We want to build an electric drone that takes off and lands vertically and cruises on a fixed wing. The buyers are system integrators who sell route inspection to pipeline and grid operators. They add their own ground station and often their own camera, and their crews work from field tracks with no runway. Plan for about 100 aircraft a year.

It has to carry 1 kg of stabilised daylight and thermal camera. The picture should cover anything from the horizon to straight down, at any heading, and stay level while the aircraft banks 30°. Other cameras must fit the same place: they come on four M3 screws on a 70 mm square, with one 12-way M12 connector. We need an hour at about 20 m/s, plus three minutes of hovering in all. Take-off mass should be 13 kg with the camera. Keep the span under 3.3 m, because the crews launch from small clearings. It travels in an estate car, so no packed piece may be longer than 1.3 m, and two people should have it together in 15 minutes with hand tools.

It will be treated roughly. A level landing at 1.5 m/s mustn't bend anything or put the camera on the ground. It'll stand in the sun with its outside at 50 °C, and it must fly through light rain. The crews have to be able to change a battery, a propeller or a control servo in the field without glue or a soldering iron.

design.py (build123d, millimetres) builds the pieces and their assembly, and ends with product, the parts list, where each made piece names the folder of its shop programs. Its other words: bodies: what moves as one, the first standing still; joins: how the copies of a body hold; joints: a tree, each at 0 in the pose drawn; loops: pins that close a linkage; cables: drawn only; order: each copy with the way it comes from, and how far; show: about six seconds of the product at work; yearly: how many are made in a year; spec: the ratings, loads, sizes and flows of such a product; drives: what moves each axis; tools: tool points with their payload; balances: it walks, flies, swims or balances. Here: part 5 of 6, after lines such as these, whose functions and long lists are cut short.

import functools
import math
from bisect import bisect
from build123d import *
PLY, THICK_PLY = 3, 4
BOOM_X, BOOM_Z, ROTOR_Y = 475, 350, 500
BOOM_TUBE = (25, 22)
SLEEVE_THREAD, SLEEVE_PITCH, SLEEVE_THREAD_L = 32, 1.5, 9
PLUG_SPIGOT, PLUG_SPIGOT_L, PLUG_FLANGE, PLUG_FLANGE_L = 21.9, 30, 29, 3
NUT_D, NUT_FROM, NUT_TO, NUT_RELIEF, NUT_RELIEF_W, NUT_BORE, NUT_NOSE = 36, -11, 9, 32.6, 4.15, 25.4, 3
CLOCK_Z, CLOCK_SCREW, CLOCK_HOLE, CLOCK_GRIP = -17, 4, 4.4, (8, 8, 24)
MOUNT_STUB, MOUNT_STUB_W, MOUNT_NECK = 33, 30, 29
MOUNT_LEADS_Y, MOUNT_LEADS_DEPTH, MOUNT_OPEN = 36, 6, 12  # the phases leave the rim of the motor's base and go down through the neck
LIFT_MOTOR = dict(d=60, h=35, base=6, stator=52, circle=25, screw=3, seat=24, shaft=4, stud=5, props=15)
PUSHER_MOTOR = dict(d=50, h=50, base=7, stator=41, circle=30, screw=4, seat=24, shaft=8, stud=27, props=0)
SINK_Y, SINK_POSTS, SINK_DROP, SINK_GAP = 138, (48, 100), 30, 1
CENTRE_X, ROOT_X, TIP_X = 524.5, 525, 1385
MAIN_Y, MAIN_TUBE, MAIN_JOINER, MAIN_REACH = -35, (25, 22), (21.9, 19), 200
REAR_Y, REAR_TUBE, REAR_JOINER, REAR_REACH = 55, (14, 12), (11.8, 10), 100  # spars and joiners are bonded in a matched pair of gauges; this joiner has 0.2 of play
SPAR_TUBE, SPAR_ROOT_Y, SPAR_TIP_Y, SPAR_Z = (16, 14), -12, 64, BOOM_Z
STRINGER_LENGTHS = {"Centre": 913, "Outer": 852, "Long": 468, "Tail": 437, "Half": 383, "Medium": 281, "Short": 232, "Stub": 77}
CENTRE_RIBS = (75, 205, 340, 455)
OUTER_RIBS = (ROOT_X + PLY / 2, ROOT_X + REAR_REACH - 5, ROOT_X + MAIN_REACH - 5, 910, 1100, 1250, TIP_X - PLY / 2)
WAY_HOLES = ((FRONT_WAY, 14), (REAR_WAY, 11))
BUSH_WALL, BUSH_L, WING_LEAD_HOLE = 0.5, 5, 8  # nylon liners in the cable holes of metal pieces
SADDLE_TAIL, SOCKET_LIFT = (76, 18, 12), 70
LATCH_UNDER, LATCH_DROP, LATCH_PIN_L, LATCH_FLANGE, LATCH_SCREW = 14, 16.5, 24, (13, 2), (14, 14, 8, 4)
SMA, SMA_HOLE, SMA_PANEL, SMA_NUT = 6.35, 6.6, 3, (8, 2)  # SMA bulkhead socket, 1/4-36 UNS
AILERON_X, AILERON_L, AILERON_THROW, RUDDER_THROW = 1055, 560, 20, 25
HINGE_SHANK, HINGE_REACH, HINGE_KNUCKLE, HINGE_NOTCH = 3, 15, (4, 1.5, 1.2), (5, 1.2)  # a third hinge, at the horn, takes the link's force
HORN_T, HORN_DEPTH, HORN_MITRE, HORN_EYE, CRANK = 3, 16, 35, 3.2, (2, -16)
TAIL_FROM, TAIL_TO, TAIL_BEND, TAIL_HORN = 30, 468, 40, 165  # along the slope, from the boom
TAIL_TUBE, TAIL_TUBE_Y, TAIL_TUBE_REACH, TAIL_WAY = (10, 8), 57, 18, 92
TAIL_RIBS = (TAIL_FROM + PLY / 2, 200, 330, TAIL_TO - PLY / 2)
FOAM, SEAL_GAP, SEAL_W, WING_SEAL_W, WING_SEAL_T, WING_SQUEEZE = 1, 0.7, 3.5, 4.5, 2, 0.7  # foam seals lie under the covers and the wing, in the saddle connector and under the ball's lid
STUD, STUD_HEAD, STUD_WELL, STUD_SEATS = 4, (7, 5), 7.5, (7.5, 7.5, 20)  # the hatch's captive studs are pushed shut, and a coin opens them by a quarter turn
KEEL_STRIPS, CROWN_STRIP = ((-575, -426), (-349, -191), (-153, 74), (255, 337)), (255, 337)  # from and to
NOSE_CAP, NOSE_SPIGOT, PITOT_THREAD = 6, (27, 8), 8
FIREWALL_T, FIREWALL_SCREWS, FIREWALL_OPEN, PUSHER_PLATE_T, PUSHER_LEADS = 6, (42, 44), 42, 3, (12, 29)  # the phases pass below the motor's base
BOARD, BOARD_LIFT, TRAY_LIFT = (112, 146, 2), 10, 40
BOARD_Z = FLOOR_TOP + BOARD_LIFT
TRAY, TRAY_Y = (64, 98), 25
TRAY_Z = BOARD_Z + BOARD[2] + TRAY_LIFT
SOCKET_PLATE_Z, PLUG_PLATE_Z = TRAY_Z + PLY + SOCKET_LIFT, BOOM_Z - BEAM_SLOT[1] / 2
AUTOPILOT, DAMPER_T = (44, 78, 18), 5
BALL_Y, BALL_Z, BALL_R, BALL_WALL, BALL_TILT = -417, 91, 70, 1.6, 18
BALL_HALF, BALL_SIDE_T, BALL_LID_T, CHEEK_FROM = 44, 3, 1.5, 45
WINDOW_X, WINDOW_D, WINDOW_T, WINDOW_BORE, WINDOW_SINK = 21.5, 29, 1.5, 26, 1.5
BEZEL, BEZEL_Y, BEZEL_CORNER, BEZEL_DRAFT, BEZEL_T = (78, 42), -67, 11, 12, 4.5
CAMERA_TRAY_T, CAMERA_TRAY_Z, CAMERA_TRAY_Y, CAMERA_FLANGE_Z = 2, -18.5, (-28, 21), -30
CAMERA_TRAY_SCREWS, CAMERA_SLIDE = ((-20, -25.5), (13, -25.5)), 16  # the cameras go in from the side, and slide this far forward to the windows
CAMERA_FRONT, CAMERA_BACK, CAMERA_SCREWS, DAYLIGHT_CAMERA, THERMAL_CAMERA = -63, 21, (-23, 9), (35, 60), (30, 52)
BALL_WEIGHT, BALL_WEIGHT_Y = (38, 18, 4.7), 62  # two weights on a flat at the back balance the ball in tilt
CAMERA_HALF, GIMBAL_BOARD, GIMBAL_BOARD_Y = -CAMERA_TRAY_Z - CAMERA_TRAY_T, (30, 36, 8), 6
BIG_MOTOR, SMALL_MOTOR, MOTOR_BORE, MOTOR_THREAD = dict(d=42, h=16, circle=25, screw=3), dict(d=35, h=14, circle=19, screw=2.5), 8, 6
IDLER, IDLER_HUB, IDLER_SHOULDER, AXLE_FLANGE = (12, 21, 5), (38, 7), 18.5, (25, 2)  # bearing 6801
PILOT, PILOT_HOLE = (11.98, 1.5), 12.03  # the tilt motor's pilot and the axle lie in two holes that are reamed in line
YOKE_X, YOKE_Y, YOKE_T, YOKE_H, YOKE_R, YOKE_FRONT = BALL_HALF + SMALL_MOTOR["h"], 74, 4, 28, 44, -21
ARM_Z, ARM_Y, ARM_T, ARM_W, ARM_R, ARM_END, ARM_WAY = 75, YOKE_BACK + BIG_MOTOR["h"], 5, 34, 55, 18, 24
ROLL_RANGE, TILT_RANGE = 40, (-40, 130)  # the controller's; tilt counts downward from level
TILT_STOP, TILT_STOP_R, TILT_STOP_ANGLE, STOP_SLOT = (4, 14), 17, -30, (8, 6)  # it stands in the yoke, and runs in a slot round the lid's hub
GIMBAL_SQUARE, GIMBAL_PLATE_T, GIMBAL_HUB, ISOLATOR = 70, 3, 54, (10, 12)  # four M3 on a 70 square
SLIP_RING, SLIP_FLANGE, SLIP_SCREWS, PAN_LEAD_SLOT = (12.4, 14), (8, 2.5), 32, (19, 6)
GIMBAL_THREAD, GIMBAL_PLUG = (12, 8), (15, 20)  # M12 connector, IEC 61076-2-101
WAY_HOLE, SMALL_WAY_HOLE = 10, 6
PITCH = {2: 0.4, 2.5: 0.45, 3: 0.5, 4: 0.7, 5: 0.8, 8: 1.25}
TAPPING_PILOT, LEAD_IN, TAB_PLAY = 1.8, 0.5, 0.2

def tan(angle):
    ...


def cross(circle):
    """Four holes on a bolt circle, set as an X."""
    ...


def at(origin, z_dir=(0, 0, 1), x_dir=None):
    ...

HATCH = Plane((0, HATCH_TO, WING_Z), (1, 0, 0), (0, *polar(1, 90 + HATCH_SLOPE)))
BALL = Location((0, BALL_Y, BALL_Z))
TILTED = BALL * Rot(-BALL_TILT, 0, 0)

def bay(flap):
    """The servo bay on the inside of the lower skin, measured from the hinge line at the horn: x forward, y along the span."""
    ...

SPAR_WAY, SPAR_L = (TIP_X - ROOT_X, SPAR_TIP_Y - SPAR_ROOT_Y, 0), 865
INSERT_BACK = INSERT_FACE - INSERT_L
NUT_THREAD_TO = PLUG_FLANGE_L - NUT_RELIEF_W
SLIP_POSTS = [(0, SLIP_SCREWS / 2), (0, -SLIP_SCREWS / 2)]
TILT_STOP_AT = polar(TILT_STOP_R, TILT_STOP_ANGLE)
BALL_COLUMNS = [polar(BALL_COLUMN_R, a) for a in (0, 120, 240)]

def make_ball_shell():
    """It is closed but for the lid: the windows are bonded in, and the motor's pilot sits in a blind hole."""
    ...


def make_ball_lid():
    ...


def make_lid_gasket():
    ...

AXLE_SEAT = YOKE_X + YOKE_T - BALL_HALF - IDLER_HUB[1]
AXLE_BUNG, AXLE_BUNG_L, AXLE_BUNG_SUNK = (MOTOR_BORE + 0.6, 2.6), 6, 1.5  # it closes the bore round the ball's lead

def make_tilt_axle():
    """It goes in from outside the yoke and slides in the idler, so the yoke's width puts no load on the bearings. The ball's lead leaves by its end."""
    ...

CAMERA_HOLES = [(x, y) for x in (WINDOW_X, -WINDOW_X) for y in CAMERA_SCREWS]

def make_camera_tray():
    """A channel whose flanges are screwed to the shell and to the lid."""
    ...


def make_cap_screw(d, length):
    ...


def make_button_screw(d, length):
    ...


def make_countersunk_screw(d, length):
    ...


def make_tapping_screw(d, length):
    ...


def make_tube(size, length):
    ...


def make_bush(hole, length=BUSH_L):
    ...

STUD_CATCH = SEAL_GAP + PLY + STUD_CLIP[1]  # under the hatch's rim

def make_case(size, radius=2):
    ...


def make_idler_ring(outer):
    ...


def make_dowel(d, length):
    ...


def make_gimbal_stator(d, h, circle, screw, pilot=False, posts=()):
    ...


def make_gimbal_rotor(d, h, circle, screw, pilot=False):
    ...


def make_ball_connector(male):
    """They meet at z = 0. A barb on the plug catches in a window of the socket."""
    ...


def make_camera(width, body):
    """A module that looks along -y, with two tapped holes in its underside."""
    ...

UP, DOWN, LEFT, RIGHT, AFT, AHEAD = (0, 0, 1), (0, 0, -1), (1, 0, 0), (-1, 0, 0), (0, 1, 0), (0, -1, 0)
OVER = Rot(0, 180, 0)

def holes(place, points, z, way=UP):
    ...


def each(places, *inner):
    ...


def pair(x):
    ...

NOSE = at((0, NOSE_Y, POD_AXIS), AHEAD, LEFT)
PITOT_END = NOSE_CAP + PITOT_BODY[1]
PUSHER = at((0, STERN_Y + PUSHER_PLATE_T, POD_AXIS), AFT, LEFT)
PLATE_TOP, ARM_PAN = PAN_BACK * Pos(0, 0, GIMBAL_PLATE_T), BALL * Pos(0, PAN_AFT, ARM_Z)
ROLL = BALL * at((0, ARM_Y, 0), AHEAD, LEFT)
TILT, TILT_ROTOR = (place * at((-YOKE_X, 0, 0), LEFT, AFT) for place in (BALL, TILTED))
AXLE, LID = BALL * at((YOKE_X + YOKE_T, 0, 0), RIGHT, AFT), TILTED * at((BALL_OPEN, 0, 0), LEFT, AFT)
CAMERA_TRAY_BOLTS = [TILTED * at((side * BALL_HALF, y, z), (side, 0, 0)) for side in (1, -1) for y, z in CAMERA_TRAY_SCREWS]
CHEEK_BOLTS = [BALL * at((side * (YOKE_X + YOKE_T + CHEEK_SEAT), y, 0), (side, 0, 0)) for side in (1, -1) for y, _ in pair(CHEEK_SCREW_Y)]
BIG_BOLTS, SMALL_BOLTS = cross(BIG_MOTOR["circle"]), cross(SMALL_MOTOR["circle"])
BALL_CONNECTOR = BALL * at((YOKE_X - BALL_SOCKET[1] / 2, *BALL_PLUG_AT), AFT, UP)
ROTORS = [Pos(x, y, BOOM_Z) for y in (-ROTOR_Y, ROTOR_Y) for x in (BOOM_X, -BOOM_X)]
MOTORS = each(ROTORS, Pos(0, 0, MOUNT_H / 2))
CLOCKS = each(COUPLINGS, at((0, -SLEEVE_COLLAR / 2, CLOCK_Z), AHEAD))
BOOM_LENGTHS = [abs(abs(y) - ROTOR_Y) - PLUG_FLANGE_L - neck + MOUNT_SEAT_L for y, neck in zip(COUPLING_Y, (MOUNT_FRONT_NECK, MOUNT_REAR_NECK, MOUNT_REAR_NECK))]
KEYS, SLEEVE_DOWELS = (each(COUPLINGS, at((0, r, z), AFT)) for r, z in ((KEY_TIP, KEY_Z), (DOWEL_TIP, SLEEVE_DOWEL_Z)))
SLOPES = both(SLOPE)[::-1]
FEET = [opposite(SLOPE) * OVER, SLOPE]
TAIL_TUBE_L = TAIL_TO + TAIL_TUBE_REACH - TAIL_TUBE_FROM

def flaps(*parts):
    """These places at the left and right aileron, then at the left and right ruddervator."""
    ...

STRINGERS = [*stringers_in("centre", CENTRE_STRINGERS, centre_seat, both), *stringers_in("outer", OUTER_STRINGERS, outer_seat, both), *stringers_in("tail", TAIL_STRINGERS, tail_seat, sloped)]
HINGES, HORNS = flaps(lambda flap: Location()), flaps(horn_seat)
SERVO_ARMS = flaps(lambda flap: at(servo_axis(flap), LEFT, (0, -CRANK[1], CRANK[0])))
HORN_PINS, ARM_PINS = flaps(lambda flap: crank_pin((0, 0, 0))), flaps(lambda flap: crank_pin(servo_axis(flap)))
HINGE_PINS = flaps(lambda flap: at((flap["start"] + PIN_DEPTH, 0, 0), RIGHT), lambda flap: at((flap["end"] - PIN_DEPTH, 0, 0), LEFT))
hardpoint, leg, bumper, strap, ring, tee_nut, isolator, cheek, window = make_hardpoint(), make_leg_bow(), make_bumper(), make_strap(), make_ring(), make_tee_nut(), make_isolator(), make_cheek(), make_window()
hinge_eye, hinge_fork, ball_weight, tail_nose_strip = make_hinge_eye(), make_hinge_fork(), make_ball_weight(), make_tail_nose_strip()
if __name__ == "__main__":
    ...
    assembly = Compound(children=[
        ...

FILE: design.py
        BALL * at((YOKE_X + YOKE_T, *TILT_STOP_AT), RIGHT) * make_dowel(*TILT_STOP),  # Tilt stop-1
        *[place * make_countersunk_screw(3, 8) for place in holes(ROLL, BIG_BOLTS, ARM_Y - YOKE_Y)],  # Yoke screw
        TILT * make_gimbal_stator(**SMALL_MOTOR, pilot=True),  # Tilt stator-1
        TILT_ROTOR * make_gimbal_rotor(**SMALL_MOTOR, pilot=True),  # Tilt rotor-1
        AXLE * make_tilt_axle(),  # Tilt axle-1
        AXLE * Pos(0, 0, AXLE_BUNG_SUNK - AXLE_FLANGE[1]) * make_tube(AXLE_BUNG, AXLE_BUNG_L),  # Axle bung-1
        BALL_CONNECTOR * make_ball_connector(False),  # Ball socket-1
        BALL_CONNECTOR * make_ball_connector(True),  # Ball plug-1
        *[place * make_button_screw(2.5, 8) for place in holes(TILT, SMALL_BOLTS, -YOKE_T, DOWN)],  # Trunnion screw
        *[place * make_button_screw(2.5, 6) for place in holes(AXLE, SMALL_BOLTS, -AXLE_FLANGE[1], DOWN)],  # Axle screw
        *[place * cheek for place in (BALL, BALL * OVER)],  # Cheek
        *[place * make_cap_screw(2.5, 6) for place in CHEEK_BOLTS],  # Cheek screw
        AXLE * Pos(0, 0, AXLE_SEAT) * make_idler_ring(False),  # Idler inner ring-1
        AXLE * Pos(0, 0, AXLE_SEAT) * make_idler_ring(True),  # Idler outer ring-1
        TILTED * make_ball_shell(),  # Ball shell-1
        *[place * make_button_screw(2.5, 8) for place in holes(TILT_ROTOR, SMALL_BOLTS, SMALL_MOTOR["h"] + BALL_SIDE_T)],  # Ball screw
        LID * make_ball_lid(),  # Ball lid-1
        LID * Pos(0, 0, -SEAL_GAP) * make_lid_gasket(),  # Lid gasket-1
        *[TILTED * at((0, BALL_WEIGHT_Y, z), AHEAD, LEFT) * ball_weight for z, _ in pair(BALL_WEIGHT[1] / 2 + TAB_PLAY)],  # Ball weight
        *[place * make_tapping_screw(2.2, 6.5) for place in holes(LID, BALL_COLUMNS, BALL_LID_T)],  # Lid screw
        TILTED * at((WINDOW_X, BEZEL_Y + WINDOW_SINK, 0), AFT) * window,  # Daylight window-1
        TILTED * at((-WINDOW_X, BEZEL_Y + WINDOW_SINK, 0), AFT) * window,  # Thermal window-1
        TILTED * make_camera_tray(),  # Camera tray-1
        *[place * make_button_screw(2.5, 6) for place in CAMERA_TRAY_BOLTS],  # Camera tray screw
        *[place * make_bush(WAY_HOLE, YOKE_T) for place in (BALL * at((0, YOKE_Y, 0), AFT), *each(ROTORS, at((0, MOUNT_LEADS_Y, MOUNT_NECK / 2), DOWN)))],  # Short bush
        TILTED * Pos(WINDOW_X, 0, 0) * make_camera(*DAYLIGHT_CAMERA),  # Daylight camera-1
        TILTED * Pos(-WINDOW_X, 0, 0) * make_camera(*THERMAL_CAMERA),  # Thermal camera-1
        *[place * make_cap_screw(2, 6) for place in holes(TILTED, CAMERA_HOLES, CAMERA_TRAY_Z, DOWN)],  # Camera screw
        TILTED * Pos(WINDOW_X, GIMBAL_BOARD_Y, CAMERA_HALF) * make_case(GIMBAL_BOARD),  # Gimbal controller-1
    ])


# ---------------------------------------------------------------- Product


def of(name, *numbers):
    return [f"{name}-{k}" for k in numbers or (1,)]


def run(name, last, first=1):
    return of(name, *range(first, last + 1))


def ones(*names):
    return [f"{name}-1" for name in names]


def made(material, finish, *names, **more):
    return {name: {"folder": name.lower().replace(" ", "_"), "material": material, "finish": finish, **more} for name in names}


def standard(size, *names, finish="stainless steel"):
    return {name: {"bought": size, "finish": finish} for name in names}


def bought(name, grams, finish="black plastic", material="ABS", *threads, **more):
    return {"bought": name, "finish": finish, "material": material, "grams": grams, **({"threads": list(threads)} if threads else {}), **more}


def thread(d, start, end, male=False, pitch=None):
    start, end = ((0, 0, z) if isinstance(z, (int, float)) else z for z in (start, end))
    return {"male": male, "d": d, "pitch": pitch or PITCH[d], "from": list(start), "to": list(end)}


def tapped(d, points, z0, z1):
    return [thread(d, (x, y, z0), (x, y, z1)) for x, y in points]


def carbon(size, length, more=""):
    return bought(f"carbon fibre tube {size[0]} x {size[1]}, {length:g} long{more}", round(math.pi / 4 * (size[0] ** 2 - size[1] ** 2) * length * 0.00155), "#141414 plastic", "carbon fibre")


def outrunner(kind, name, motor, grams):
    bell = tapped(3, pair(motor["props"] / 2), motor["h"], motor["h"] - 5.5) if motor["props"] else [thread(8, motor["h"] + motor["stud"], motor["h"] + 10, True)]
    return {f"{kind} base": bought(name, grams[0], "aluminium", ALUMINIUM, *tapped(motor["screw"], cross(motor["circle"]), 0, motor["base"])),
            f"{kind} windings": bought(name, grams[1], "copper", "copper"), f"{kind} bell": bought(name, grams[2], BLACK, ALUMINIUM, *bell)}


def gimbal_motor(kind, name, motor, grams, posts=()):
    bolts = cross(motor["circle"])
    return {f"{kind} stator": bought(name, grams[0], BLACK, ALUMINIUM, *tapped(motor["screw"], bolts, 0, MOTOR_THREAD), *tapped(2, posts, 0, 4)),
            f"{kind} rotor": bought(name, grams[1], BLACK, ALUMINIUM, *tapped(motor["screw"], bolts, motor["h"], motor["h"] - MOTOR_THREAD))}


def camera(name, grams):
    return bought(name, grams, BLACK, ALUMINIUM, *tapped(2, [(0, y) for y in CAMERA_SCREWS], -CAMERA_HALF, 5 - CAMERA_HALF))


ALUMINIUM, SHEET, WHITE, BLACK = "aluminium 6061-T6", "aluminium 5052-H32", "white paint", "#18181a paint"  # black pieces are anodised; "paint" gives only their colour
SERVO_NAME, SLIP_NAME = "thin wing servo 7.4 V, 0.7 N m, metal gears, lead with a latching plug", "capsule slip ring, 12 ways of 2 A, with an M12 connector"
KEEL_STRIP_NAMES = [f"Keel strip {k + 1}" for k in range(len(KEEL_STRIPS))]
PIECES = {
    **made("ASA", WHITE, "Pod left", "Pod right", "Hatch", "Fairing", "Centre upper skin", "Centre lower skin", "Left upper skin", "Left lower skin", "Right upper skin", "Right lower skin",
           "Tail outer skin", "Tail left skin", "Tail right skin", "Left tip", "Right tip", "Tail top", "Tail foot", "Left tail foot", "Antenna base", "Servo cover"),
    **made("ASA", "white plastic", "Hatch front arch", "Hatch rear arch", "Fairing front arch", "Fairing rear arch", "Fairing front bar", "Fairing rear bar", "Switch pad", "Service pad", "Servo frame", "Hinge block",
           "Hatch middle arch", "Inner spar block", "Outer spar block", *KEEL_STRIP_NAMES, "Crown strip", "Centre nose strip", "Left nose strip", "Right nose strip", "Tail nose strip"),
    **made("ASA", "black plastic", "Roll cover", "Cheek", "Ball shell"),
    **made("plywood", "birch", "Floor", "Nose frame", "Stern frame", "Front wing frame", "Rear wing frame", "Nose tray", "Hatch sill", "Avionics tray",
           "Battery frame", "Battery rail", "Firewall", "Stern web", "Socket plate", "Plug plate",
           "Centre rib", "End rib", "Tail rib", *(f"Outer rib {k + 1}" for k in range(len(OUTER_RIBS)))),
    **made("spruce", WHITE, "Aileron", "Ruddervator", "Aileron spar", "Ruddervator spar"),
    **made("spruce", "spruce", *(f"{kind} stringer" for kind in STRINGER_LENGTHS)),
    **made(ALUMINIUM, "aluminium", "Hardpoint", "Leg bar", "Pusher plate", "Wing beam", "Socket collar", "Latch block", "Latch pin", "Pitot cover", "Gimbal plate", "Link"),
    **made("aluminium 6063-T6", "aluminium", "Heat sink"),
    **made("aluminium 7075-T6", WHITE, "Leg bow"),  # bent over a radius punch while freshly quenched, then aged to T6
    **made(ALUMINIUM, WHITE, "Nose plug", "Boom socket", "Leg saddle"),
    **made("aluminium 6063-T6", WHITE, "Aileron horn", "Ruddervator horn"),
    **made(ALUMINIUM, BLACK, "Coupling plug", "Boom band", "Front mount", "Rear mount", "Mount cover", "Pan collar", "Tilt axle", "Ball lid"),
    **made(ALUMINIUM, BLACK, "Coupling sleeve", threads=[thread(SLEEVE_THREAD, 0, -SLEEVE_THREAD_L, True, SLEEVE_PITCH)]),
    **made(ALUMINIUM, BLACK, "Ring nut", threads=[thread(SLEEVE_THREAD, NUT_FROM, NUT_THREAD_TO, False, SLEEVE_PITCH)]),
    **made(SHEET, BLACK, "Pan arm", "Yoke"),
    **made(SHEET, "aluminium", "Camera tray"),
    **made("foam", "dark grey plastic", "Damper", "Battery pad", "Saddle gasket", "Lid gasket"),
    **made("fabric", "#d8202c plastic", "Streamer"),
    **made("FR4", "green plastic", "Power board"),
    # Machine screws are set with medium thread locker; the wing bolts, cover, propeller, latch and clocking screws, which come out in the field, have a nylon patch
    **standard("ISO7380 M3x16", "Hardpoint screw"), **standard("ISO7380 M5x20", "Leg screw"), **standard("ISO10642 M4x16", "Floor screw"), **standard("ISO7380 M3x12", "Firewall screw"), **standard("ISO7380 M5x40", "Wing bolt"),
    **standard("ISO7380 M3x8", "Board screw", "Tray screw", "Pan stator screw", "Motor screw"), **standard("ISO7380 M4x8", "Pusher screw"), **standard("ISO4762 M3x8", "Cover screw"),
    **standard("ISO7380 M3x6", "Mount screw", "Isolator screw"), **standard("ISO4762 M3x16", "Propeller screw"), **standard("ISO4762 M4x8", "Clocking screw"),
    **standard("ISO7380 M3x30", "Pan arm screw"), **standard("ISO7380 M3x10", "Roll stator screw", "Sink screw"), **standard("ISO10642 M3x8", "Yoke screw"), **standard("ISO7380 M2.5x8", "Trunnion screw", "Ball screw"),
    **standard("ISO4762 M2.5x8", "Roll cover screw", finish="blackened steel"), **standard("ISO4762 M2.5x6", "Cheek screw", finish="blackened steel"),
    **standard("ISO4762 M3x12", "Pinch screw", finish="blackened steel"), **standard("ISO4762 M3x10", "Band screw", finish="blackened steel"), **standard("ISO7380 M2.5x6", "Axle screw", "Camera tray screw"),
    **standard("ISO4762 M2x6", "Slip ring screw", "Camera screw"), **standard("TAPPING 2.2x6.5", "Panel screw", "Servo screw", "Servo cover screw", "Lid screw", "Horn screw"),
    **standard("ISO2338 4x8", "Coupling key"), **standard("ISO2338 2x6", "Sleeve dowel", "Plug dowel", "Mount dowel"), **standard("ISO2338 4x24", "Roll stop"), **standard("ISO2338 4x14", "Tilt stop"),
    **standard("ISO7040 M8", "Pusher nut"), **standard("ISO7089 M8", "Pusher washer"), **standard("ISO2338 2x16", "Hinge pin"),
    **standard("BEARING 6801", "Idler inner ring", "Idler outer ring"),
    "Tee nut": bought("tee nut M3", 0.6, "zinc steel", "mild steel S235", thread(3, -1, PLY - 0.2)),
    **{f"{name} stud": bought(f"push-to-shut quarter-turn stud {STUD} x {seat + STUD_CATCH:.0f}, slotted, with a sealing washer", grams, "stainless steel", "stainless steel 304")
       for name, seat, grams in (("Short", STUD_SEATS[0], 3), ("Long", STUD_SEATS[2], 4.2))},
    "Stud ring": bought(f"push-on retaining ring for a {STUD} stud", 0.1, "black plastic", "PA6"),
    "Stud clip": bought(f"spring receptacle for a {STUD} quarter-turn stud", 0.6, "stainless steel", "spring steel", flexible=True),
    **{f"{name} seal": bought(f"self-adhesive EPDM foam tape, {thick} thick", grams, "white plastic", "foam")
       for name, thick, grams in (("Rim", FOAM, 1), ("Crown", FOAM, 0.2), ("Left wing", WING_SEAL_T, 0.5), ("Right wing", WING_SEAL_T, 0.5))},
    **{f"Hinge {name}": bought(f"nylon pin hinge for a {HINGE_SHANK} hole", 0.15, "white plastic", "PA6") for name in ("eye", "fork")},
    "Sink post": bought("hexagon standoff M3 x 30, female-female, aluminium", 1.6, "aluminium", ALUMINIUM, thread(3, 0, SINK_DROP)),
    "Socket post": bought("male-female hexagon standoff M3 x 70 + 6, aluminium", 4.9, "aluminium", ALUMINIUM, thread(3, 0, -6, True), thread(3, SOCKET_LIFT, SOCKET_LIFT - 9)),
    "Board post": bought("hexagon standoff M3 x 10, female-female, brass", 1.6, "brass", "brass C360", thread(3, 0, BOARD_LIFT)),
    "Tray post": bought("male-female hexagon standoff M3 x 40 + 6, aluminium", 2.8, "aluminium", ALUMINIUM, thread(3, 0, -6, True), thread(3, TRAY_LIFT, TRAY_LIFT - 9)),
    "Bumper": bought("push-in rubber foot 15 x 3", 0.6, "white plastic", "rubber"),
    "Isolator": bought("rubber isolator 10 x 12, M3 male-female", 2.5, "black rubber", "rubber", thread(3, 0, -6, True), thread(3, ISOLATOR[1], ISOLATOR[1] - 5)),
    "Latch screw": bought("knurled thumb screw M4 x 14", 4, BLACK, ALUMINIUM, thread(4, 0, -LATCH_SCREW[0], True)),
    "Clocking grip": bought("slim knurled thumb screw M4 x 8", 4, BLACK, ALUMINIUM, thread(4, 0, -CLOCK_GRIP[0], True)),
    **{name: bought("hexagon socket shoulder screw 3 x 1.8, M2", 0.4, "stainless steel", "stainless steel 304", thread(2, 0, -HORN_T, True)) for name in ("Arm pin", "Horn pin")},
    **{f"{name} bush": bought(f"nylon cable bush for a {hole} hole", 0.1, "black plastic", "PA6")
       for name, hole in (("Front", WAY_HOLES[0][1]), ("Rear", WAY_HOLES[1][1]), ("Lead", WING_LEAD_HOLE), ("Arm", WAY_HOLE), ("Small", SMALL_WAY_HOLE), ("Pusher", PUSHER_LEADS[0]))},
    "Axle bung": bought(f"slit silicone cable bung for an {MOTOR_BORE} bore", 0.4, "black rubber", "silicone rubber"),
    "Ball weight": bought("self-adhesive steel balance weight 25 g", 25, "zinc steel", "mild steel S235"),
    **{f"Ball {name}": bought(f"latching micro {name}, 6 x 1 A", 0.3, "white plastic", "PA6") for name in ("socket", "plug")},
    "Short bush": bought(f"short nylon cable bush for a {WAY_HOLE} hole", 0.1, "black plastic", "PA6"),
    "Split ring": bought("split key ring 27", 1, "chrome", "spring steel"),
    "Battery strap": bought("hook-and-loop strap 20 wide", 9, "black plastic", "fabric"),
    **{f"{name} spar": carbon(size, 2 * CENTRE_X, ", roll-wrapped, half its plies at 45 degrees") for name, size in (("Main", MAIN_TUBE), ("Rear", REAR_TUBE))},  # these carry the booms' twist
    "Outer spar": carbon(SPAR_TUBE, SPAR_L), "Tail spar": carbon(TAIL_TUBE, TAIL_TUBE_L),
    "Main joiner": carbon(MAIN_JOINER, 2 * MAIN_REACH), "Rear joiner": carbon(REAR_JOINER, 2 * REAR_REACH),
    **{f"{name} boom": carbon(BOOM_TUBE, length, ", cross-drilled") for name, length in zip(("Front", "Middle", "Rear"), BOOM_LENGTHS)},
    **outrunner("Lift", "brushless outrunner motor 5214, 180 rpm/V, 44.4 V 30 A", LIFT_MOTOR, (35, 105, 70)),
    **outrunner("Pusher", "brushless outrunner motor 4130, 220 rpm/V, 44.4 V 28 A", PUSHER_MOTOR, (40, 160, 100)),
    **gimbal_motor("Pan", "hollow-shaft gimbal motor 42 x 16, 12 V 1.5 A, with encoder and driver", BIG_MOTOR, (48, 32), SLIP_POSTS),
    **gimbal_motor("Roll", "hollow-shaft gimbal motor 42 x 16, 12 V 1.5 A, with encoder and driver", BIG_MOTOR, (48, 32)),
    **gimbal_motor("Tilt", "hollow-shaft gimbal motor 35 x 14, 12 V 1 A, with encoder and driver", SMALL_MOTOR, (28, 20)),
    "Clockwise propeller": bought("carbon propeller 20 x 7, clockwise", 55, "#1b1b1d plastic", "carbon fibre"),
    "Anticlockwise propeller": bought("carbon propeller 20 x 7, anticlockwise", 55, "#1b1b1d plastic", "carbon fibre"),
    "Pusher propeller": bought("carbon propeller 15 x 10, pusher", 38, "#1b1b1d plastic", "carbon fibre"),
    "Lift controller": bought("brushless speed controller 12S 40 A, opto-isolated", 26, BLACK, ALUMINIUM),
    "Pusher controller": bought("brushless speed controller 12S 60 A, opto-isolated", 55, BLACK, ALUMINIUM),
    "Servo": bought(SERVO_NAME, 23, BLACK, ALUMINIUM),
    "Servo arm": bought(SERVO_NAME, 2, "aluminium", ALUMINIUM, thread(2, (0, -math.hypot(*CRANK), HORN_T / 2), (0, -math.hypot(*CRANK), -HORN_T / 2))),
    "Slip ring": bought(SLIP_NAME, 8, "black plastic", "ABS", thread(GIMBAL_THREAD[0], SLIP_RING[1] + GIMBAL_THREAD[1], SLIP_RING[1], True, 1)), "Slip rotor": bought(SLIP_NAME, 2),
    "Gimbal plug": bought("angled M12 cable connector, 12 ways of 1.5 A", 8, "black plastic", "PA6", thread(GIMBAL_THREAD[0], 1, GIMBAL_THREAD[1], False, 1)),
    "Battery": bought("lithium battery 12S 44.4 V 22 Ah, 150 A, with protection board and thermistor", 3950, "#3a4250 plastic"),
    "Battery plug": bought("shrouded anti-spark battery plug 150 A, with a catch", 22, "#d9a520 plastic", "PA6"),
    "Saddle plug": bought("drawer connector plug, 8 x 40 A, 18 x 5 A and 2 coaxial", 32, "#2c8a3c plastic", "PA6"),
    "Saddle socket": bought("floating drawer connector socket, 8 x 40 A, 18 x 5 A and 2 coaxial", 38, "#2c8a3c plastic", "PA6"),
    "Autopilot": bought("autopilot 5 V 2.5 W with inertial sensors and barometer", 75, "grey plastic"),
    "Data radio": bought("data and video radio 12 V 6 W", 50, "aluminium", ALUMINIUM),
    "Satellite receiver": bought("satellite navigation receiver 5 V 1 W", 25, "aluminium", ALUMINIUM),
    "Airspeed sensor": bought("differential pressure sensor 5 V", 5),
    "Compass": bought("compass module 5 V", 5),
    "Arming switch": bought("sealed changeover rocker switch 60 V 1 A, gold contacts, with a guard", 12, "#2a2c30 plastic"),  # its rocker is drawn in one with its case
    "Service socket": bought("D-sub service socket on a flange", 14, "zinc steel", "zinc"),
    "Pitot": bought("pitot-static tube, M8 stud", 14, "chrome", ALUMINIUM, thread(PITOT_THREAD, 0, -NOSE_CAP - NOSE_SPIGOT[1], True)),
    "Antenna socket": bought("SMA bulkhead socket", 3, "brass", "brass C360", thread(SMA, 3 + SMA_PANEL + 7, 3, True, 0.706)),
    "Antenna nut": bought("SMA bulkhead nut, 1/4-36 UNS", 0.4, "brass", "brass C360", thread(SMA, 0, SMA_NUT[1], False, 0.706)),
    "Whip antenna": bought("whip antenna 1.4 GHz, SMA", 28, "black plastic", "ABS", thread(SMA, 0, 8, False, 0.706)),
    "Helical antenna": bought("helical satellite antenna, SMA", 20, "black plastic", "ABS", thread(SMA, 0, 8, False, 0.706)),
    "Socket insert": bought("round socket insert, 2 x 40 A and 6 x 3 A", 6, "#d9a520 plastic", "PA6"),
    "Plug insert": bought("round plug insert, 2 x 40 A and 6 x 3 A", 6, "#d9a520 plastic", "PA6"),
    "Wing socket": bought("wing connector socket, 6 x 5 A", 2, "#2c8a3c plastic", "PA6"), "Wing plug": bought("wing connector plug, 6 x 5 A", 2, "#2c8a3c plastic", "PA6"),
    "Daylight camera": camera("zoom camera module 12 V 3 W", 110), "Thermal camera": camera("thermal camera module 12 V 1.5 W", 70),
    "Gimbal controller": bought("gimbal controller 12 V with inertial sensor", 14),
    "Daylight window": bought("coated glass window 29 x 1.5", 2.5, "#1c2f8c paint", "glass"), "Thermal window": bought("germanium window 29 x 1.5", 5, "#d8d4c0 paint", "glass"),
}

SIDES = ((1, "Left", LEFT), (2, "Right", RIGHT))
FLAPS = ("left aileron", "right aileron", "left ruddervator", "right ruddervator")
LIFTS = ("left front rotor", "right front rotor", "left rear rotor", "right rear rotor")
FLAP_COPIES = [*run("Aileron", 2), *run("Ruddervator", 2)]
HORN_COPIES = [*run("Aileron horn", 2), *run("Ruddervator horn", 2)]
PROPELLER_COPIES = ["Clockwise propeller-1", *run("Anticlockwise propeller", 2), "Clockwise propeller-2"]
BOOM_COPIES = [*run("Front boom", 2), *run("Middle boom", 2), *run("Rear boom", 2)]
FOOT_COPIES, FLAP_SPAR_COPIES = ones("Left tail foot", "Tail foot"), [*run("Aileron spar", 2), *run("Ruddervator spar", 2)]
STUD_COPIES = [*run("Short stud", 4), *run("Long stud", 2)]
STRINGER_COPIES = [f"{s['kind']} stringer-{sum(other['kind'] == s['kind'] for other in STRINGERS[:n])}" for n, s in enumerate(STRINGERS, 1)]
THROWS = (AILERON_THROW, AILERON_THROW, RUDDER_THROW, RUDDER_THROW)


def joined(how, first, second):
    return [[a, b, how] for a in first for b in second]


def outer_ribs(k, *numbers):
    return [f"Outer rib {n}-{k}" for n in numbers or range(1, len(OUTER_RIBS) + 1)]


def stringer_joins(copy, panel, kind, start, skin, k, **_):
    """To its skin, and to each rib that it passes through."""
    side, face = SIDES[k - 1][1], "upper" if skin > 0 else "lower"
    sheet, ribs = {
        "centre": (f"Centre {face} skin-1", zip(run("Centre rib", 4 * k, 4 * k - 3), CENTRE_RIBS)),
        "outer": (f"{side} {face} skin-1", zip(outer_ribs(k), OUTER_RIBS)),
        "tail": (f"Tail outer skin-{k}" if skin > 0 else f"Tail {side.lower()} skin-1", zip(run("Tail rib", 4 * k, 4 * k - 3), TAIL_RIBS))}[panel]
    passed = run("Centre rib", 8) if start < 0 else [name for name, x in ribs if start < x < start + STRINGER_LENGTHS[kind]]
    return joined("glue", [copy], [sheet, *passed])


def side_joins(k, side):
    skins, tail_skins = ones(f"{side} upper skin", f"{side} lower skin"), [f"Tail outer skin-{k}", f"Tail {side.lower()} skin-1"]
    foot, spar_blocks = FOOT_COPIES[k - 1], [f"Inner spar block-{k}", f"Outer spar block-{k}"]
    centre_ribs, tail_ribs, blocks = [*run("Centre rib", 4 * k, 4 * k - 3), f"Centre rib-{k + 8}", f"End rib-{k}"], run("Tail rib", 4 * k, 4 * k - 3), of("Hinge block", 2 * k - 1, 2 * k)
    bonds = [
        (ones("Main spar", "Rear spar"), [*centre_ribs, f"Wing beam-{k}", f"Boom socket-{k}"]), (ones("Centre upper skin", "Centre lower skin"), centre_ribs),
        (of("End rib", k), [f"Latch block-{k}", f"Wing socket-{k}"]), (of("Antenna base", k), ["Centre upper skin-1", f"Antenna socket-{k}"]), (of("Boom socket", k), [*of("Coupling sleeve", k, k + 2), f"Front bush-{k}", f"Rear bush-{k}", *of("Lead bush", 2 * k - 1, 2 * k)]),
        (skins[:1], skins[1:]), (skins, [*outer_ribs(k), f"Aileron spar-{k}", *blocks]), (skins[1:], of("Servo frame", k)), (of("Outer spar", k), outer_ribs(k)),
        (of("Main joiner", k), outer_ribs(k, 1, 2, 3)), (of("Rear joiner", k), outer_ribs(k, 1, 2)), (outer_ribs(k, 1), [f"Latch pin-{k}", f"Wing plug-{k}"]),
        (ones(f"{side} tip"), outer_ribs(k, 7)), (of("Aileron spar", k), blocks),
        (tail_skins[:1], tail_skins[1:]), (tail_skins, [*tail_ribs, f"Ruddervator spar-{k}"]), (tail_skins[1:], of("Servo frame", k + 2)), (of("Tail spar", k), [*tail_ribs, foot, "Tail top-1"]),
        ([foot], [tail_ribs[0], f"Coupling sleeve-{k + 4}"]), (ones("Tail top"), tail_ribs[-1:]),
        (of("Socket collar", k), [f"Boom socket-{k}", "Main spar-1"]), (of("Wing beam", k), ones("Plug plate")), (ones("Centre upper skin"), ones(f"{side} wing seal")),
        (spar_blocks, [f"Main joiner-{k}", f"Outer spar-{k}"]), (skins, ones(f"{side} nose strip")), (tail_skins, of("Tail nose strip", k)),
        (of("Front mount", k), of("Short bush", k + 1)), (of("Rear mount", k), of("Short bush", k + 3))]
    clamps = [(of("Front boom", k), [f"Front mount-{k}", f"Boom band-{k}"]), (of("Rear mount", k), [f"Middle boom-{k}", f"Rear boom-{k}"])]
    return [join for how, pairs in (("glue", bonds), ("clamp", clamps)) for first, second in pairs for join in joined(how, first, second)]


POD_FRAMES = ones("Nose frame", "Battery frame", "Front wing frame", "Rear wing frame", "Stern frame")
POD_STRIPS = ones(*KEEL_STRIP_NAMES, "Crown strip")
HATCH_ARCHES = ones("Hatch front arch", "Hatch middle arch", "Hatch rear arch")
JOINS = [
    *joined("glue", ones("Pod left"), ones("Pod right", "Switch pad", "Service pad")),
    *joined("glue", ones("Pod left", "Pod right"), [*POD_FRAMES, *POD_STRIPS, *ones("Floor", "Nose tray", "Hatch sill", "Fairing front bar", "Fairing rear bar", "Firewall", "Nose plug")]),
    *joined("glue", ones("Floor"), [*POD_FRAMES, *run("Battery rail", 2), *run("Leg saddle", 2), *run("Leg bar", 4)]), *joined("glue", ones("Nose frame"), ["Nose tray-1", *run("Battery rail", 2)]),
    *joined("glue", ones("Battery frame"), run("Battery rail", 2)), *joined("glue", run("Stern web", 2), ones("Stern frame", "Firewall")), ["Pod left-1", "Stern web-1", "glue"], ["Pod right-1", "Stern web-2", "glue"],
    *joined("glue", ones("Front wing frame"), of("Hardpoint", 1, 2)), *joined("glue", ones("Rear wing frame"), of("Hardpoint", 3, 4)),
    ["Socket plate-1", "Saddle socket-1", "glue"], ["Plug plate-1", "Saddle plug-1", "glue"],
    *joined("glue", ones("Floor"), [*run("Battery pad", 3), "Satellite receiver-1"]), *joined("glue", ones("Damper"), ones("Avionics tray", "Autopilot")),
    ["Nose tray-1", "Airspeed sensor-1", "glue"], ["Hatch sill-1", "Compass-1", "glue"], ["Daylight camera-1", "Gimbal controller-1", "glue"],
    *joined("glue", ones("Rim seal"), ones("Pod left", "Pod right")), ["Fairing front arch-1", "Crown seal-1", "glue"], ["Saddle socket-1", "Saddle gasket-1", "glue"],
    *joined("glue", ones("Ball shell"), ["Lid gasket-1", *run("Ball weight", 2)]),
    *joined("glue", ones("Heat sink"), ones("Pusher controller", "Data radio")), *([f"Mount cover-{k}", f"Lift controller-{k}", "glue"] for k in range(1, 5)),  # under these it conducts heat
    # The rest are made once, in the shop, but for the straps, the studs' catches, the bung and the plugs
    *joined("glue", ones("Hatch"), HATCH_ARCHES), *joined("glue", ones("Fairing"), ones("Fairing front arch", "Fairing rear arch")),
    *(join for k, stud in enumerate(STUD_COPIES, 1) for join in (["Hatch sill-1", f"Stud clip-{k}", "glue"], [stud, f"Stud ring-{k}", "press"], [stud, f"Stud clip-{k}", "snap"])),
    # The tee nuts' prongs hold them in the plywood and aren't drawn
    *joined("press", ones("Nose tray"), run("Tee nut", 6, 3)), *joined("press", ones("Firewall"), run("Tee nut", 10, 7)),
    ["Fairing front bar-1", "Tee nut-1", "glue"], ["Fairing rear bar-1", "Tee nut-2", "glue"], ["Pusher plate-1", "Pusher bush-1", "glue"], ["Battery-1", "Battery plug-1", "snap"],
    *([f"Leg bow-{(k + 1) // 2}", f"Bumper-{k}", "snap"] for k in range(1, 5)), *joined("tie", run("Battery strap", 2), ones("Battery")),  # the straps close with hook and loop
    ["Pitot cover-1", "Split ring-1", "linked"], ["Split ring-1", "Split ring-2", "linked"], ["Split ring-2", "Streamer-1", "linked"],
    *joined("glue", ones("Centre upper skin"), ones("Centre lower skin", "Centre nose strip")), ["Centre lower skin-1", "Centre nose strip-1", "glue"],
    *(join for copy, s in zip(STRINGER_COPIES, STRINGERS) for join in stringer_joins(copy, **s)),
    *(join for k, side, _ in SIDES for join in side_joins(k, side)),
    *(join for k, boom in enumerate(BOOM_COPIES, 1) for join in (*joined("glue", of("Coupling plug", k), [boom, f"Plug insert-{k}", f"Plug dowel-{k}"]), [boom, f"Mount dowel-{k}", "glue"],
                                                                 *joined("glue", of("Coupling sleeve", k), [f"Socket insert-{k}", f"Coupling key-{k}", f"Sleeve dowel-{k}"]))),
    *(join for k in range(1, 5) for join in joined("glue", [FLAP_COPIES[k - 1]], [HORN_COPIES[k - 1], f"Hinge eye-{k}", *of("Hinge pin", 2 * k - 1, 2 * k)])),
    *([spar, f"Hinge fork-{k}", "glue"] for k, spar in enumerate(FLAP_SPAR_COPIES, 1)),
    *joined("glue", ones("Pan arm"), [*run("Arm bush", 2), *ones("Small bush", "Roll stop")]), *joined("glue", ones("Yoke"), ones("Short bush", "Ball socket", "Tilt stop")),
    ["Tilt axle-1", "Axle bung-1", "press"], ["Ball socket-1", "Ball plug-1", "snap"],
    ["Slip rotor-1", "Pan rotor-1", "glue"], ["Ball lid-1", "Idler outer ring-1", "press"],
    *joined("glue", ones("Ball shell"), ones("Daylight window", "Thermal window")),
]

BODIES = {
    "airframe": ones("Floor"),
    **{name: [f"Lift bell-{k}", PROPELLER_COPIES[k - 1], *of("Propeller screw", 2 * k - 1, 2 * k)] for k, name in enumerate(LIFTS, 1)},
    "pusher": ones("Pusher bell", "Pusher propeller", "Pusher washer", "Pusher nut"),
    **{name: [FLAP_COPIES[k - 1], HORN_COPIES[k - 1], f"Horn pin-{k}", f"Hinge eye-{k}", *of("Horn screw", 2 * k - 1, 2 * k), *of("Hinge pin", 2 * k - 1, 2 * k)] for k, name in enumerate(FLAPS, 1)},
    **{f"{name} arm": [f"Servo arm-{k}", f"Arm pin-{k}"] for k, name in enumerate(FLAPS, 1)},
    **{f"{name} link": of("Link", k) for k, name in enumerate(FLAPS, 1)},
    "pan arm": [*ones("Pan rotor", "Slip rotor", "Pan collar", "Pan arm", "Small bush", "Roll stator", "Roll stop", "Roll cover"), *run("Arm bush", 2), *run("Pan arm screw", 4), *run("Roll stator screw", 4), *run("Roll cover screw", 2)],
    "yoke": [*ones("Roll rotor", "Yoke", "Short bush", "Tilt stator", "Tilt stop", "Tilt axle", "Axle bung", "Ball socket", "Ball plug", "Idler inner ring"), *run("Yoke screw", 4), *run("Trunnion screw", 4), *run("Axle screw", 4), *run("Cheek", 2), *run("Cheek screw", 4)],
    "ball": [*ones("Tilt rotor", "Ball shell", "Ball lid", "Lid gasket", "Idler outer ring", "Daylight window", "Thermal window", "Camera tray", "Daylight camera", "Thermal camera", "Gimbal controller"),
             *run("Camera tray screw", 4), *run("Ball screw", 4), *run("Lid screw", 3), *run("Camera screw", 4), *run("Ball weight", 2)],
    "pitot cover": [*ones("Pitot cover", "Streamer"), *run("Split ring", 2)],
}


def xyz(vector):
    return [round(v, 4) for v in Vector(vector)]


def toward(place, way=UP):
    return xyz((place * Pos(way)).position - place.position)


def hinge(name, on, moves, place, way=UP, **more):
    return {"name": name, "type": "hinge", "on": on, "moves": moves, "at": xyz(place.position), "axis": toward(place, way), **more}


JOINTS = [
    *(hinge(name, "airframe", name, place) for name, place in zip(LIFTS, MOTORS)),
    hinge("pusher", "airframe", "pusher", PUSHER),
    *(joint for name, place, arm, pin, throw in zip(FLAPS, HINGES, SERVO_ARMS, ARM_PINS, THROWS) for joint in (
        {**hinge(f"{name} servo", "airframe", f"{name} arm", arm, range=[-throw, throw]), "axis": toward(place, LEFT)},
        hinge(f"{name} link", f"{name} arm", f"{name} link", pin),
        hinge(name, "airframe", name, place, LEFT))),
    hinge("pan", "airframe", "pan arm", PLATE_TOP),
    hinge("roll", "pan arm", "yoke", ROLL, range=[-ROLL_RANGE, ROLL_RANGE]),
    hinge("tilt", "yoke", "ball", TILT, range=[BALL_TILT + angle for angle in TILT_RANGE]),
    {"name": "pitot cover", "type": "slide", "on": "airframe", "moves": "pitot cover", "at": xyz((NOSE * Pos(0, 0, PITOT_END)).position), "axis": list(AHEAD), "range": [0, 40], "loose": True},
]

DRIVES = [
    *({"joint": name, "by": [f"Lift base-{k}", f"Lift bell-{k}"], "rated": 0.85, "peak": 1.6, "speed": 6600 * 6, "brake": False} for k, name in enumerate(LIFTS, 1)),
    {"joint": "pusher", "by": ones("Pusher base", "Pusher bell"), "rated": 0.6, "peak": 1.2, "speed": 8000 * 6, "brake": False},
    *({"joint": f"{name} servo", "by": [f"Servo-{k}", f"Servo arm-{k}"], "rated": 0.25, "peak": 0.7, "speed": 400, "brake": False} for k, name in enumerate(FLAPS, 1)),
    *({"joint": name.lower(), "by": ones(f"{name} stator", f"{name} rotor"), "rated": rated, "peak": peak, "speed": 90, "brake": False} for name, rated, peak in (("Pan", 0.12, 0.2), ("Roll", 0.12, 0.2), ("Tilt", 0.06, 0.1))),
]


def put(copies, way=None, travel=30, **more):
    copies = [copies] if isinstance(copies, str) else copies
    return {"put": copies, **({"from": xyz(way), "travel": travel} if way else {}), **more}

def group(name, way, travel, *work):
    """Built aside, then brought in."""
    return [{"group": name, "steps": list(work)}, put(f"@{name}", way, travel)]


def linkage(k):
    """Servo, cover and link go in from outside."""
    out, side = toward(flaps(bay)[k - 1], DOWN), toward(ARM_PINS[k - 1])
    return [put([f"Servo-{k}", f"Servo arm-{k}"], out), put(of("Servo screw", 2 * k - 1, 2 * k), out), put(f"Servo cover-{k}", out), put(run("Servo cover screw", 4 * k, 4 * k - 3), out),
            put(f"Link-{k}", side, 10), put([f"Arm pin-{k}", f"Horn pin-{k}"], side, 10)]


def surface(k):
    """With its horn, its three hinges and the spar that it hangs on."""
    first, second = (toward(HINGE_PINS[2 * k - n]) for n in (2, 1))
    below, ahead = toward(HORNS[k - 1], DOWN), toward(HINGES[k - 1], AHEAD)
    return [put(FLAP_COPIES[k - 1]), put(HORN_COPIES[k - 1], below), put(of("Horn screw", 2 * k - 1, 2 * k), below), put([f"Hinge eye-{k}", f"Hinge fork-{k}"], ahead), put(FLAP_SPAR_COPIES[k - 1], ahead),
            put(f"Hinge pin-{2 * k - 1}", first), put(f"Hinge pin-{2 * k}", second)]


def stringers_on(panel, skin, *sides):
    return [put(copy, toward(s["place"]), 10) for copy, s in zip(STRINGER_COPIES, STRINGERS) if (s["panel"], s["skin"]) == (panel, skin) and s["k"] in sides]


def outer_wing(k, side, out):
    along, ends = (out[0] * SPAR_WAY[0], *SPAR_WAY[1:]), [toward(HINGE_PINS[2 * k - n]) for n in (2, 1)]
    back = (-out[0], 0, 0)
    return [*group(f"{side} wing".lower(), out, MAIN_REACH + 10,
                   put(outer_ribs(k, 1)), put([f"Latch pin-{k}", f"Wing plug-{k}"], out), put([f"Main joiner-{k}", f"Rear joiner-{k}"], back, MAIN_REACH + 10),
                   put(f"Inner spar block-{k}", out, MAIN_REACH), put(outer_ribs(k, 2), out, 120), put(f"Outer spar block-{k}", out, 70), put(outer_ribs(k, 3), out),
                   put(f"Outer spar-{k}", along, 220), put(outer_ribs(k, 4, 5, 6, 7), along, 500), put(f"{side} nose strip-1", AHEAD),
                   *stringers_on("outer", -1, k), put(f"{side} lower skin-1", DOWN), put(f"Servo frame-{k}", UP), *stringers_on("outer", 1, k),
                   *group(FLAPS[k - 1], UP, 40, *surface(k), put(f"Hinge block-{2 * k - 1}", ends[0]), put(f"Hinge block-{2 * k}", ends[1])),
                   put(f"{side} upper skin-1", UP, 40), put(f"{side} tip-1", along), *linkage(k)),
            put(f"Latch screw-{k}", DOWN)]


def sleeve_in(k, way):
    return [put(f"Coupling sleeve-{k}", way), put(f"Socket insert-{k}", way, 50), put([f"Sleeve dowel-{k}", f"Coupling key-{k}"], toward(KEYS[k - 1]), 15)]


def tail_slope(k, side):
    down, out = toward(FEET[k - 1], RIGHT), toward(SLOPES[k - 1])
    return [*group(f"{side} tail".lower(), down, 40,
                   put(f"Tail spar-{k}"), put(run("Tail rib", 4 * k, 4 * k - 3), down, TAIL_TO), put(f"Tail nose strip-{k}", AHEAD),
                   *stringers_on("tail", -1, k), put(f"Tail {side.lower()} skin-1", toward(SLOPES[k - 1], DOWN)), put(f"Servo frame-{k + 2}", out), *stringers_on("tail", 1, k),
                   *group(FLAPS[k + 1], out, 30, *surface(k + 2)), put(f"Tail outer skin-{k}", out)),
            put(FOOT_COPIES[k - 1], down), *sleeve_in(k + 4, AHEAD), *linkage(k + 2)]


def lift_drive(k):
    return [put(f"Short bush-{k + 1}", UP), put([f"Lift base-{k}", f"Lift windings-{k}", f"Lift bell-{k}"], UP), put(run("Motor screw", 4 * k, 4 * k - 3), DOWN, 40),
            *group(f"{LIFTS[k - 1]} controller", DOWN, 30, put(f"Mount cover-{k}"), put(f"Lift controller-{k}", UP)), put(of("Mount screw", 2 * k - 1, 2 * k), DOWN)]


def boom_end(k, way):
    """The ring nut goes on before the plug and the tube are bonded."""
    return [put(f"Coupling plug-{k}"), put(f"Plug insert-{k}", (0, -way[1], 0)), put(f"Ring nut-{k}", way, 60), put(BOOM_COPIES[k - 1], way, 40), put(f"Plug dowel-{k}", UP, 15)]


def booms_of(k, side):
    return [*group(f"{side} front boom".lower(), AHEAD, 50, *boom_end(k, AHEAD), put(f"Boom band-{k}", AHEAD, BOOM_LENGTHS[0]), put(f"Band screw-{k}", UP),
                   put(f"Front mount-{k}", AHEAD), put([f"Pinch screw-{k}", f"Mount dowel-{k}"], UP), *lift_drive(k)),
            put(f"Clocking grip-{k}", toward(CLOCKS[k - 1])),
            *group(f"{side} rear boom".lower(), AFT, 50, *boom_end(k + 2, AFT), put(f"Rear mount-{k}", AFT), put(f"Rear boom-{k}", AFT), put([*of("Pinch screw", k + 2, k + 4), *of("Mount dowel", k + 2, k + 4)], UP),
                   put(f"Ring nut-{k + 4}", AFT), put(f"Coupling plug-{k + 4}", AFT, 60), put(f"Plug insert-{k + 4}", AFT), put(f"Plug dowel-{k + 4}", UP, 15), *lift_drive(k + 2)),
            put(f"Clocking grip-{k + 2}", toward(CLOCKS[k + 1]))]


def in_ball(*moves):
    """A path into the ball through its open side, from these moves along its own axes."""
    return [*(toward(TILTED, move) for move in moves), [90, 0, 0]]


HATCH_UP, HATCH_DOWN, BALL_UP, BALL_AHEAD = toward(HATCH.location), toward(HATCH.location, DOWN), toward(TILTED), toward(TILTED, AHEAD)
ORDER = [
    put("Floor-1"), put(run("Leg bar", 4), UP), put([*run("Leg saddle", 2), *run("Sink post", 4)], DOWN), put([*run("Floor screw", 8), *run("Sink screw", 4)], UP),
    put(ones("Battery frame", "Front wing frame", "Rear wing frame"), UP), put(run("Battery rail", 2), UP), put("Nose frame-1", AHEAD), put("Stern frame-1", AFT), put(run("Stern web", 2), AFT),
    *group("firewall", AFT, 30, put("Firewall-1"), put(run("Tee nut", 10, 7), AHEAD)),
    put(run("Hardpoint", 4), UP, 50), put(run("Hardpoint screw", 4), AHEAD), put(run("Hardpoint screw", 8, 5), AFT),
    put([*run("Board post", 4), *run("Battery pad", 3), "Satellite receiver-1"], UP), put(run("Board screw", 4), DOWN),
    put("Power board-1", UP, 40), put(run("Tray post", 4), UP), put("Avionics tray-1", UP), put([*run("Socket post", 4), "Damper-1"], UP), put("Autopilot-1", UP, 80),
    put("Socket plate-1", UP), put([*run("Tray screw", 4), "Saddle socket-1"], UP), put("Saddle gasket-1", UP),
    *group("nose tray", AHEAD, 30, put("Nose tray-1"), put(run("Tee nut", 6, 3), DOWN), put([*run("Isolator", 4), "Airspeed sensor-1"], UP), put("Gimbal plate-1", UP), put(run("Isolator screw", 4), UP)),
    *group("right pod half", RIGHT, 120, put("Pod right-1"), put(POD_STRIPS[:-2], LEFT)),
    *(put(strip, path=[[0, 0, rise], [0, -95, 0], [120, 0, 0]]) for strip, rise in zip(POD_STRIPS[-2:], (45, -50))),
    *group("hatch sill", LEFT, 100, put("Hatch sill-1"), put([*run("Stud clip", 6), "Compass-1"], HATCH_DOWN)),
    *group("front bar", LEFT, 100, put("Fairing front bar-1"), put("Tee nut-1", DOWN)), *group("rear bar", LEFT, 100, put("Fairing rear bar-1"), put("Tee nut-2", DOWN)),
    *group("left pod half", LEFT, 120, put("Pod left-1"), put(ones("Switch pad", "Service pad"), RIGHT), put(ones("Arming switch", "Service socket"), RIGHT), put(run("Panel screw", 4), RIGHT)),
    put("Nose plug-1", AHEAD), put("Rim seal-1", UP),
    *(step for k in (1, 2) for step in group(f"legs {k}", DOWN, 30, put(f"Leg bow-{k}"), put(of("Bumper", 2 * k - 1, 2 * k), DOWN))), put(run("Leg screw", 8), DOWN, 50),
    *group("heat sink", DOWN, 30, put("Heat sink-1"), put(ones("Pusher controller", "Data radio"), UP)), put(run("Sink screw", 8, 5), DOWN),
    *group("pusher drive", AFT, 30, put("Pusher plate-1"), put("Pusher bush-1", AHEAD), put(ones("Pusher base", "Pusher windings", "Pusher bell"), AFT), put(run("Pusher screw", 4), AHEAD)), put(run("Firewall screw", 4), AFT, 20),
    *group("gimbal", DOWN, 70,
           put(ones("Pan stator", "Pan rotor")), put(ones("Slip ring", "Slip rotor"), UP), put(run("Slip ring screw", 2), UP),
           put("Pan collar-1", DOWN), put("Pan arm-1", DOWN), put("Arm bush-1", DOWN), put(["Arm bush-2", "Small bush-1", "Roll stop-1"], AFT), put(run("Pan arm screw", 4), DOWN, 40),
           put(ones("Roll stator", "Roll rotor"), AHEAD), put(run("Roll stator screw", 4), AFT), put("Roll cover-1", AFT, 40), put(run("Roll cover screw", 2), AFT),
           put("Yoke-1", AHEAD), put([*run("Yoke screw", 4), "Short bush-1"], AHEAD), put("Ball socket-1", RIGHT), put("Tilt stop-1", LEFT),
           {"group": "camera ball", "steps": [
               put("Ball shell-1"), put(ones("Daylight window", "Thermal window"), BALL_AHEAD), put(ones("Tilt stator", "Tilt rotor"), RIGHT), put(run("Ball screw", 4), LEFT, 90),
               *(put(f"Ball weight-{k}", path=in_ball((0, -8, 0), (0, 0, rise), (0, -18, 0))) for k, rise in ((1, 4), (2, -4))),
               {"group": "cameras", "steps": [put("Camera tray-1"), put(ones("Daylight camera", "Thermal camera"), BALL_UP), put(run("Camera screw", 4), toward(TILTED, DOWN)), put("Gimbal controller-1", BALL_UP)]},
               put("@cameras", path=in_ball((0, CAMERA_SLIDE, 0))), put(of("Camera tray screw", 3, 4), RIGHT), put("Lid gasket-1", LEFT), *group("lid", LEFT, 30, put("Ball lid-1"), put(ones("Idler inner ring", "Idler outer ring"), LEFT)),
               put([*run("Lid screw", 3), *run("Camera tray screw", 2)], LEFT)]},
           put("@camera ball", path=[[PILOT[1] + 0.5, 0, 0], [0, -150, 0]]), put(run("Trunnion screw", 4), RIGHT), put("Tilt axle-1", LEFT), put([*run("Axle screw", 4), "Axle bung-1"], LEFT), put("Ball plug-1", AHEAD, 10),
           put("Cheek-1", LEFT), put("Cheek-2", RIGHT), put(run("Cheek screw", 2), LEFT), put(of("Cheek screw", 3, 4), RIGHT)),
    put(run("Pan stator screw", 4), UP), put("Gimbal plug-1", UP),
    *group("centre wing", UP, 60,
           put("Wing beam-1"), put(ones("Main spar", "Rear spar"), LEFT, CENTRE_X + 70),
           *group("saddle plug", RIGHT, 30, put("Plug plate-1"), put("Saddle plug-1", DOWN)), put("Wing beam-2", RIGHT, CENTRE_X),
           *(step for k, _, out in SIDES for step in (put(run("Centre rib", 4 * k, 4 * k - 3), out, CENTRE_X),
                                                      *group(f"boom socket {k}", out, 70, put(f"Boom socket-{k}"), put(f"Socket collar-{k}", AHEAD, 130),
                                                             put([f"Front bush-{k}", f"Rear bush-{k}", f"Lead bush-{2 * k - 1}"], (-out[0], 0, 0)), put(f"Lead bush-{2 * k}", out), *sleeve_in(k, AHEAD)),
                                                      put(f"Centre rib-{k + 8}", out, 40),
                                                      *group(f"end rib {k}", out, 30, put(f"End rib-{k}"), put([f"Latch block-{k}", f"Wing socket-{k}"], (-out[0], 0, 0))))),
           put("Centre nose strip-1", AHEAD), *stringers_on("centre", 1, 1, 2), *stringers_on("centre", -1, 1, 2), put("Centre lower skin-1", DOWN),
           *group("upper skin", UP, 40, put("Centre upper skin-1"), put(run("Antenna base", 2), DOWN), put(run("Antenna socket", 2), DOWN), put(run("Antenna nut", 2), UP)),
           *sleeve_in(3, AFT), *sleeve_in(4, AFT), put(ones("Left wing seal", "Right wing seal"), UP)),
    put(run("Wing bolt", 4), UP, 50),
    *group("fairing", UP, 50, put("Fairing-1"), put(ones("Fairing front arch", "Fairing rear arch"), DOWN, 50), put("Crown seal-1", UP)), put(run("Cover screw", 2), UP, 50),
    *(step for k, side, _ in SIDES for step in booms_of(k, side)),
    *group("tail", AFT, 50, put("Tail top-1"), *(step for k, side, _ in SIDES for step in tail_slope(k, side))), put(run("Clocking screw", 2), DOWN),
    *(step for k, side, out in SIDES for step in outer_wing(k, side, out)),
    put(PROPELLER_COPIES, UP), put(run("Propeller screw", 8), UP), put("Pusher propeller-1", AFT, 40), put("Pusher washer-1", AFT), put("Pusher nut-1", AFT),
    put(ones("Whip antenna", "Helical antenna"), UP), put("Pitot-1", AHEAD),
    put("Battery-1", UP, 180), put(run("Battery strap", 2), in_place="threaded"), put("Battery plug-1", UP),
    *group("hatch", HATCH_UP, 50, put("Hatch-1"), put(HATCH_ARCHES, HATCH_DOWN, 50), put(STUD_COPIES, HATCH_UP, 50), put(run("Stud ring", 6), HATCH_DOWN, 20)),
    put("Pitot cover-1", AHEAD), put("Split ring-1", in_place="opened"), put("Split ring-2", in_place="opened"), put("Streamer-1", in_place="threaded"),
]


def lead(d, finish, *corners, bend=4):
    """A cable through these corners, each rounded to so many diameters. A body's name among them holds for the corners after it."""
    body, points = "airframe", []
    for corner in corners:
        if isinstance(corner, str):
            body = corner
        else:
            points.append((body, Vector(corner)))
    legs = [b - a for (_, a), (_, b) in zip(points, points[1:])]
    ways = [leg.normalized() for leg in legs]
    through = [(*points[0], ways[0])]
    for k, (body, point) in enumerate(points[1:-1]):
        reach = bend * d * tan(ways[k].get_angle(ways[k + 1]) / 2)
        ends = [(body, point - ways[k] * reach, ways[k]), (body, point + ways[k + 1] * reach, ways[k + 1])] if reach > 0.2 else [(body, point, ways[k + 1])]
        through += [end for end in ends if (end[1] - through[-1][1]).length > 0.3]
    if (points[-1][1] - through[-1][1]).length < 0.3:
        through.pop()
    return {"d": d, "finish": f"{finish} rubber", "through": [[body, xyz(point), xyz(way)] for body, point, way in (*through, (*points[-1], ways[-1]))]}


def cores(d, finishes, across, *corners, rows=1, bend=4):
    """A cable whose cores lie side by side in rows, along across at the start, and turn with it at each corner."""
    points = [Vector(corner) for corner in corners if not isinstance(corner, str)]
    ways = [(b - a).normalized() for a, b in zip(points, points[1:])]
    side, count = (Vector(across) - ways[0] * ways[0].dot(Vector(across))).normalized(), len(finishes) // rows
    for k, finish in enumerate(finishes):
        shift, shifted = (side * (k % count - (count - 1) / 2) + ways[0].cross(side) * (k // count - (rows - 1) / 2)) * d, []
        for point, before, after in zip(points, [ways[0], *ways], [*ways, ways[-1]]):
            mitre = (before + after).normalized()
            shifted.append(point + shift - before * (shift.dot(mitre) / before.dot(mitre)))
            shift -= mitre * (2 * shift.dot(mitre))
        yield lead(d, finish, *(corner if isinstance(corner, str) else shifted.pop(0) for corner in corners), bend=bend)


def on(place, *points):
    return [(place * Pos(point)).position for point in points]


MAIN_WIRE, ROTOR_WIRE, PHASE_WIRE, RAIL_WIRE, SIGNAL_WIRE, COAX, CORE, FINE_CORE = 5.5, 3.2, 2.5, 2, 1.4, 2.5, 1, 0.7
SERVO_CORES, GIMBAL_CORES = ("brown", "red", "orange"), ("red", "black", "yellow", "green")  # the gimbal's: supply and bus
BOARD_TOP, PILOT_Z, PILOT_TOP = BOARD_Z + BOARD[2], TRAY_Z + PLY + DAMPER_T + AUTOPILOT[2] / 2, TRAY_Z + PLY + DAMPER_T + AUTOPILOT[2]
PILOT_FRONT, PILOT_BACK, PILOT_SIDE = TRAY_Y - AUTOPILOT[1] / 2, TRAY_Y + AUTOPILOT[1] / 2, AUTOPILOT[0] / 2
WAY_Z, ESC_Z, UNDER_SPARS = BOOM_Z - 1.4, BOOM_Z - 6, ((337, 334.3), (340.3, 340.3))
SADDLE_UNDER = SOCKET_PLATE_Z + PLY - SADDLE_TAIL[2]
SOCKET_BACK, PLUG_BACK = -INSERT_BACK, PLUG_SPIGOT_L - 10  # behind the coupling's middle
POLES = ((1, "red"), (-1, "black"))
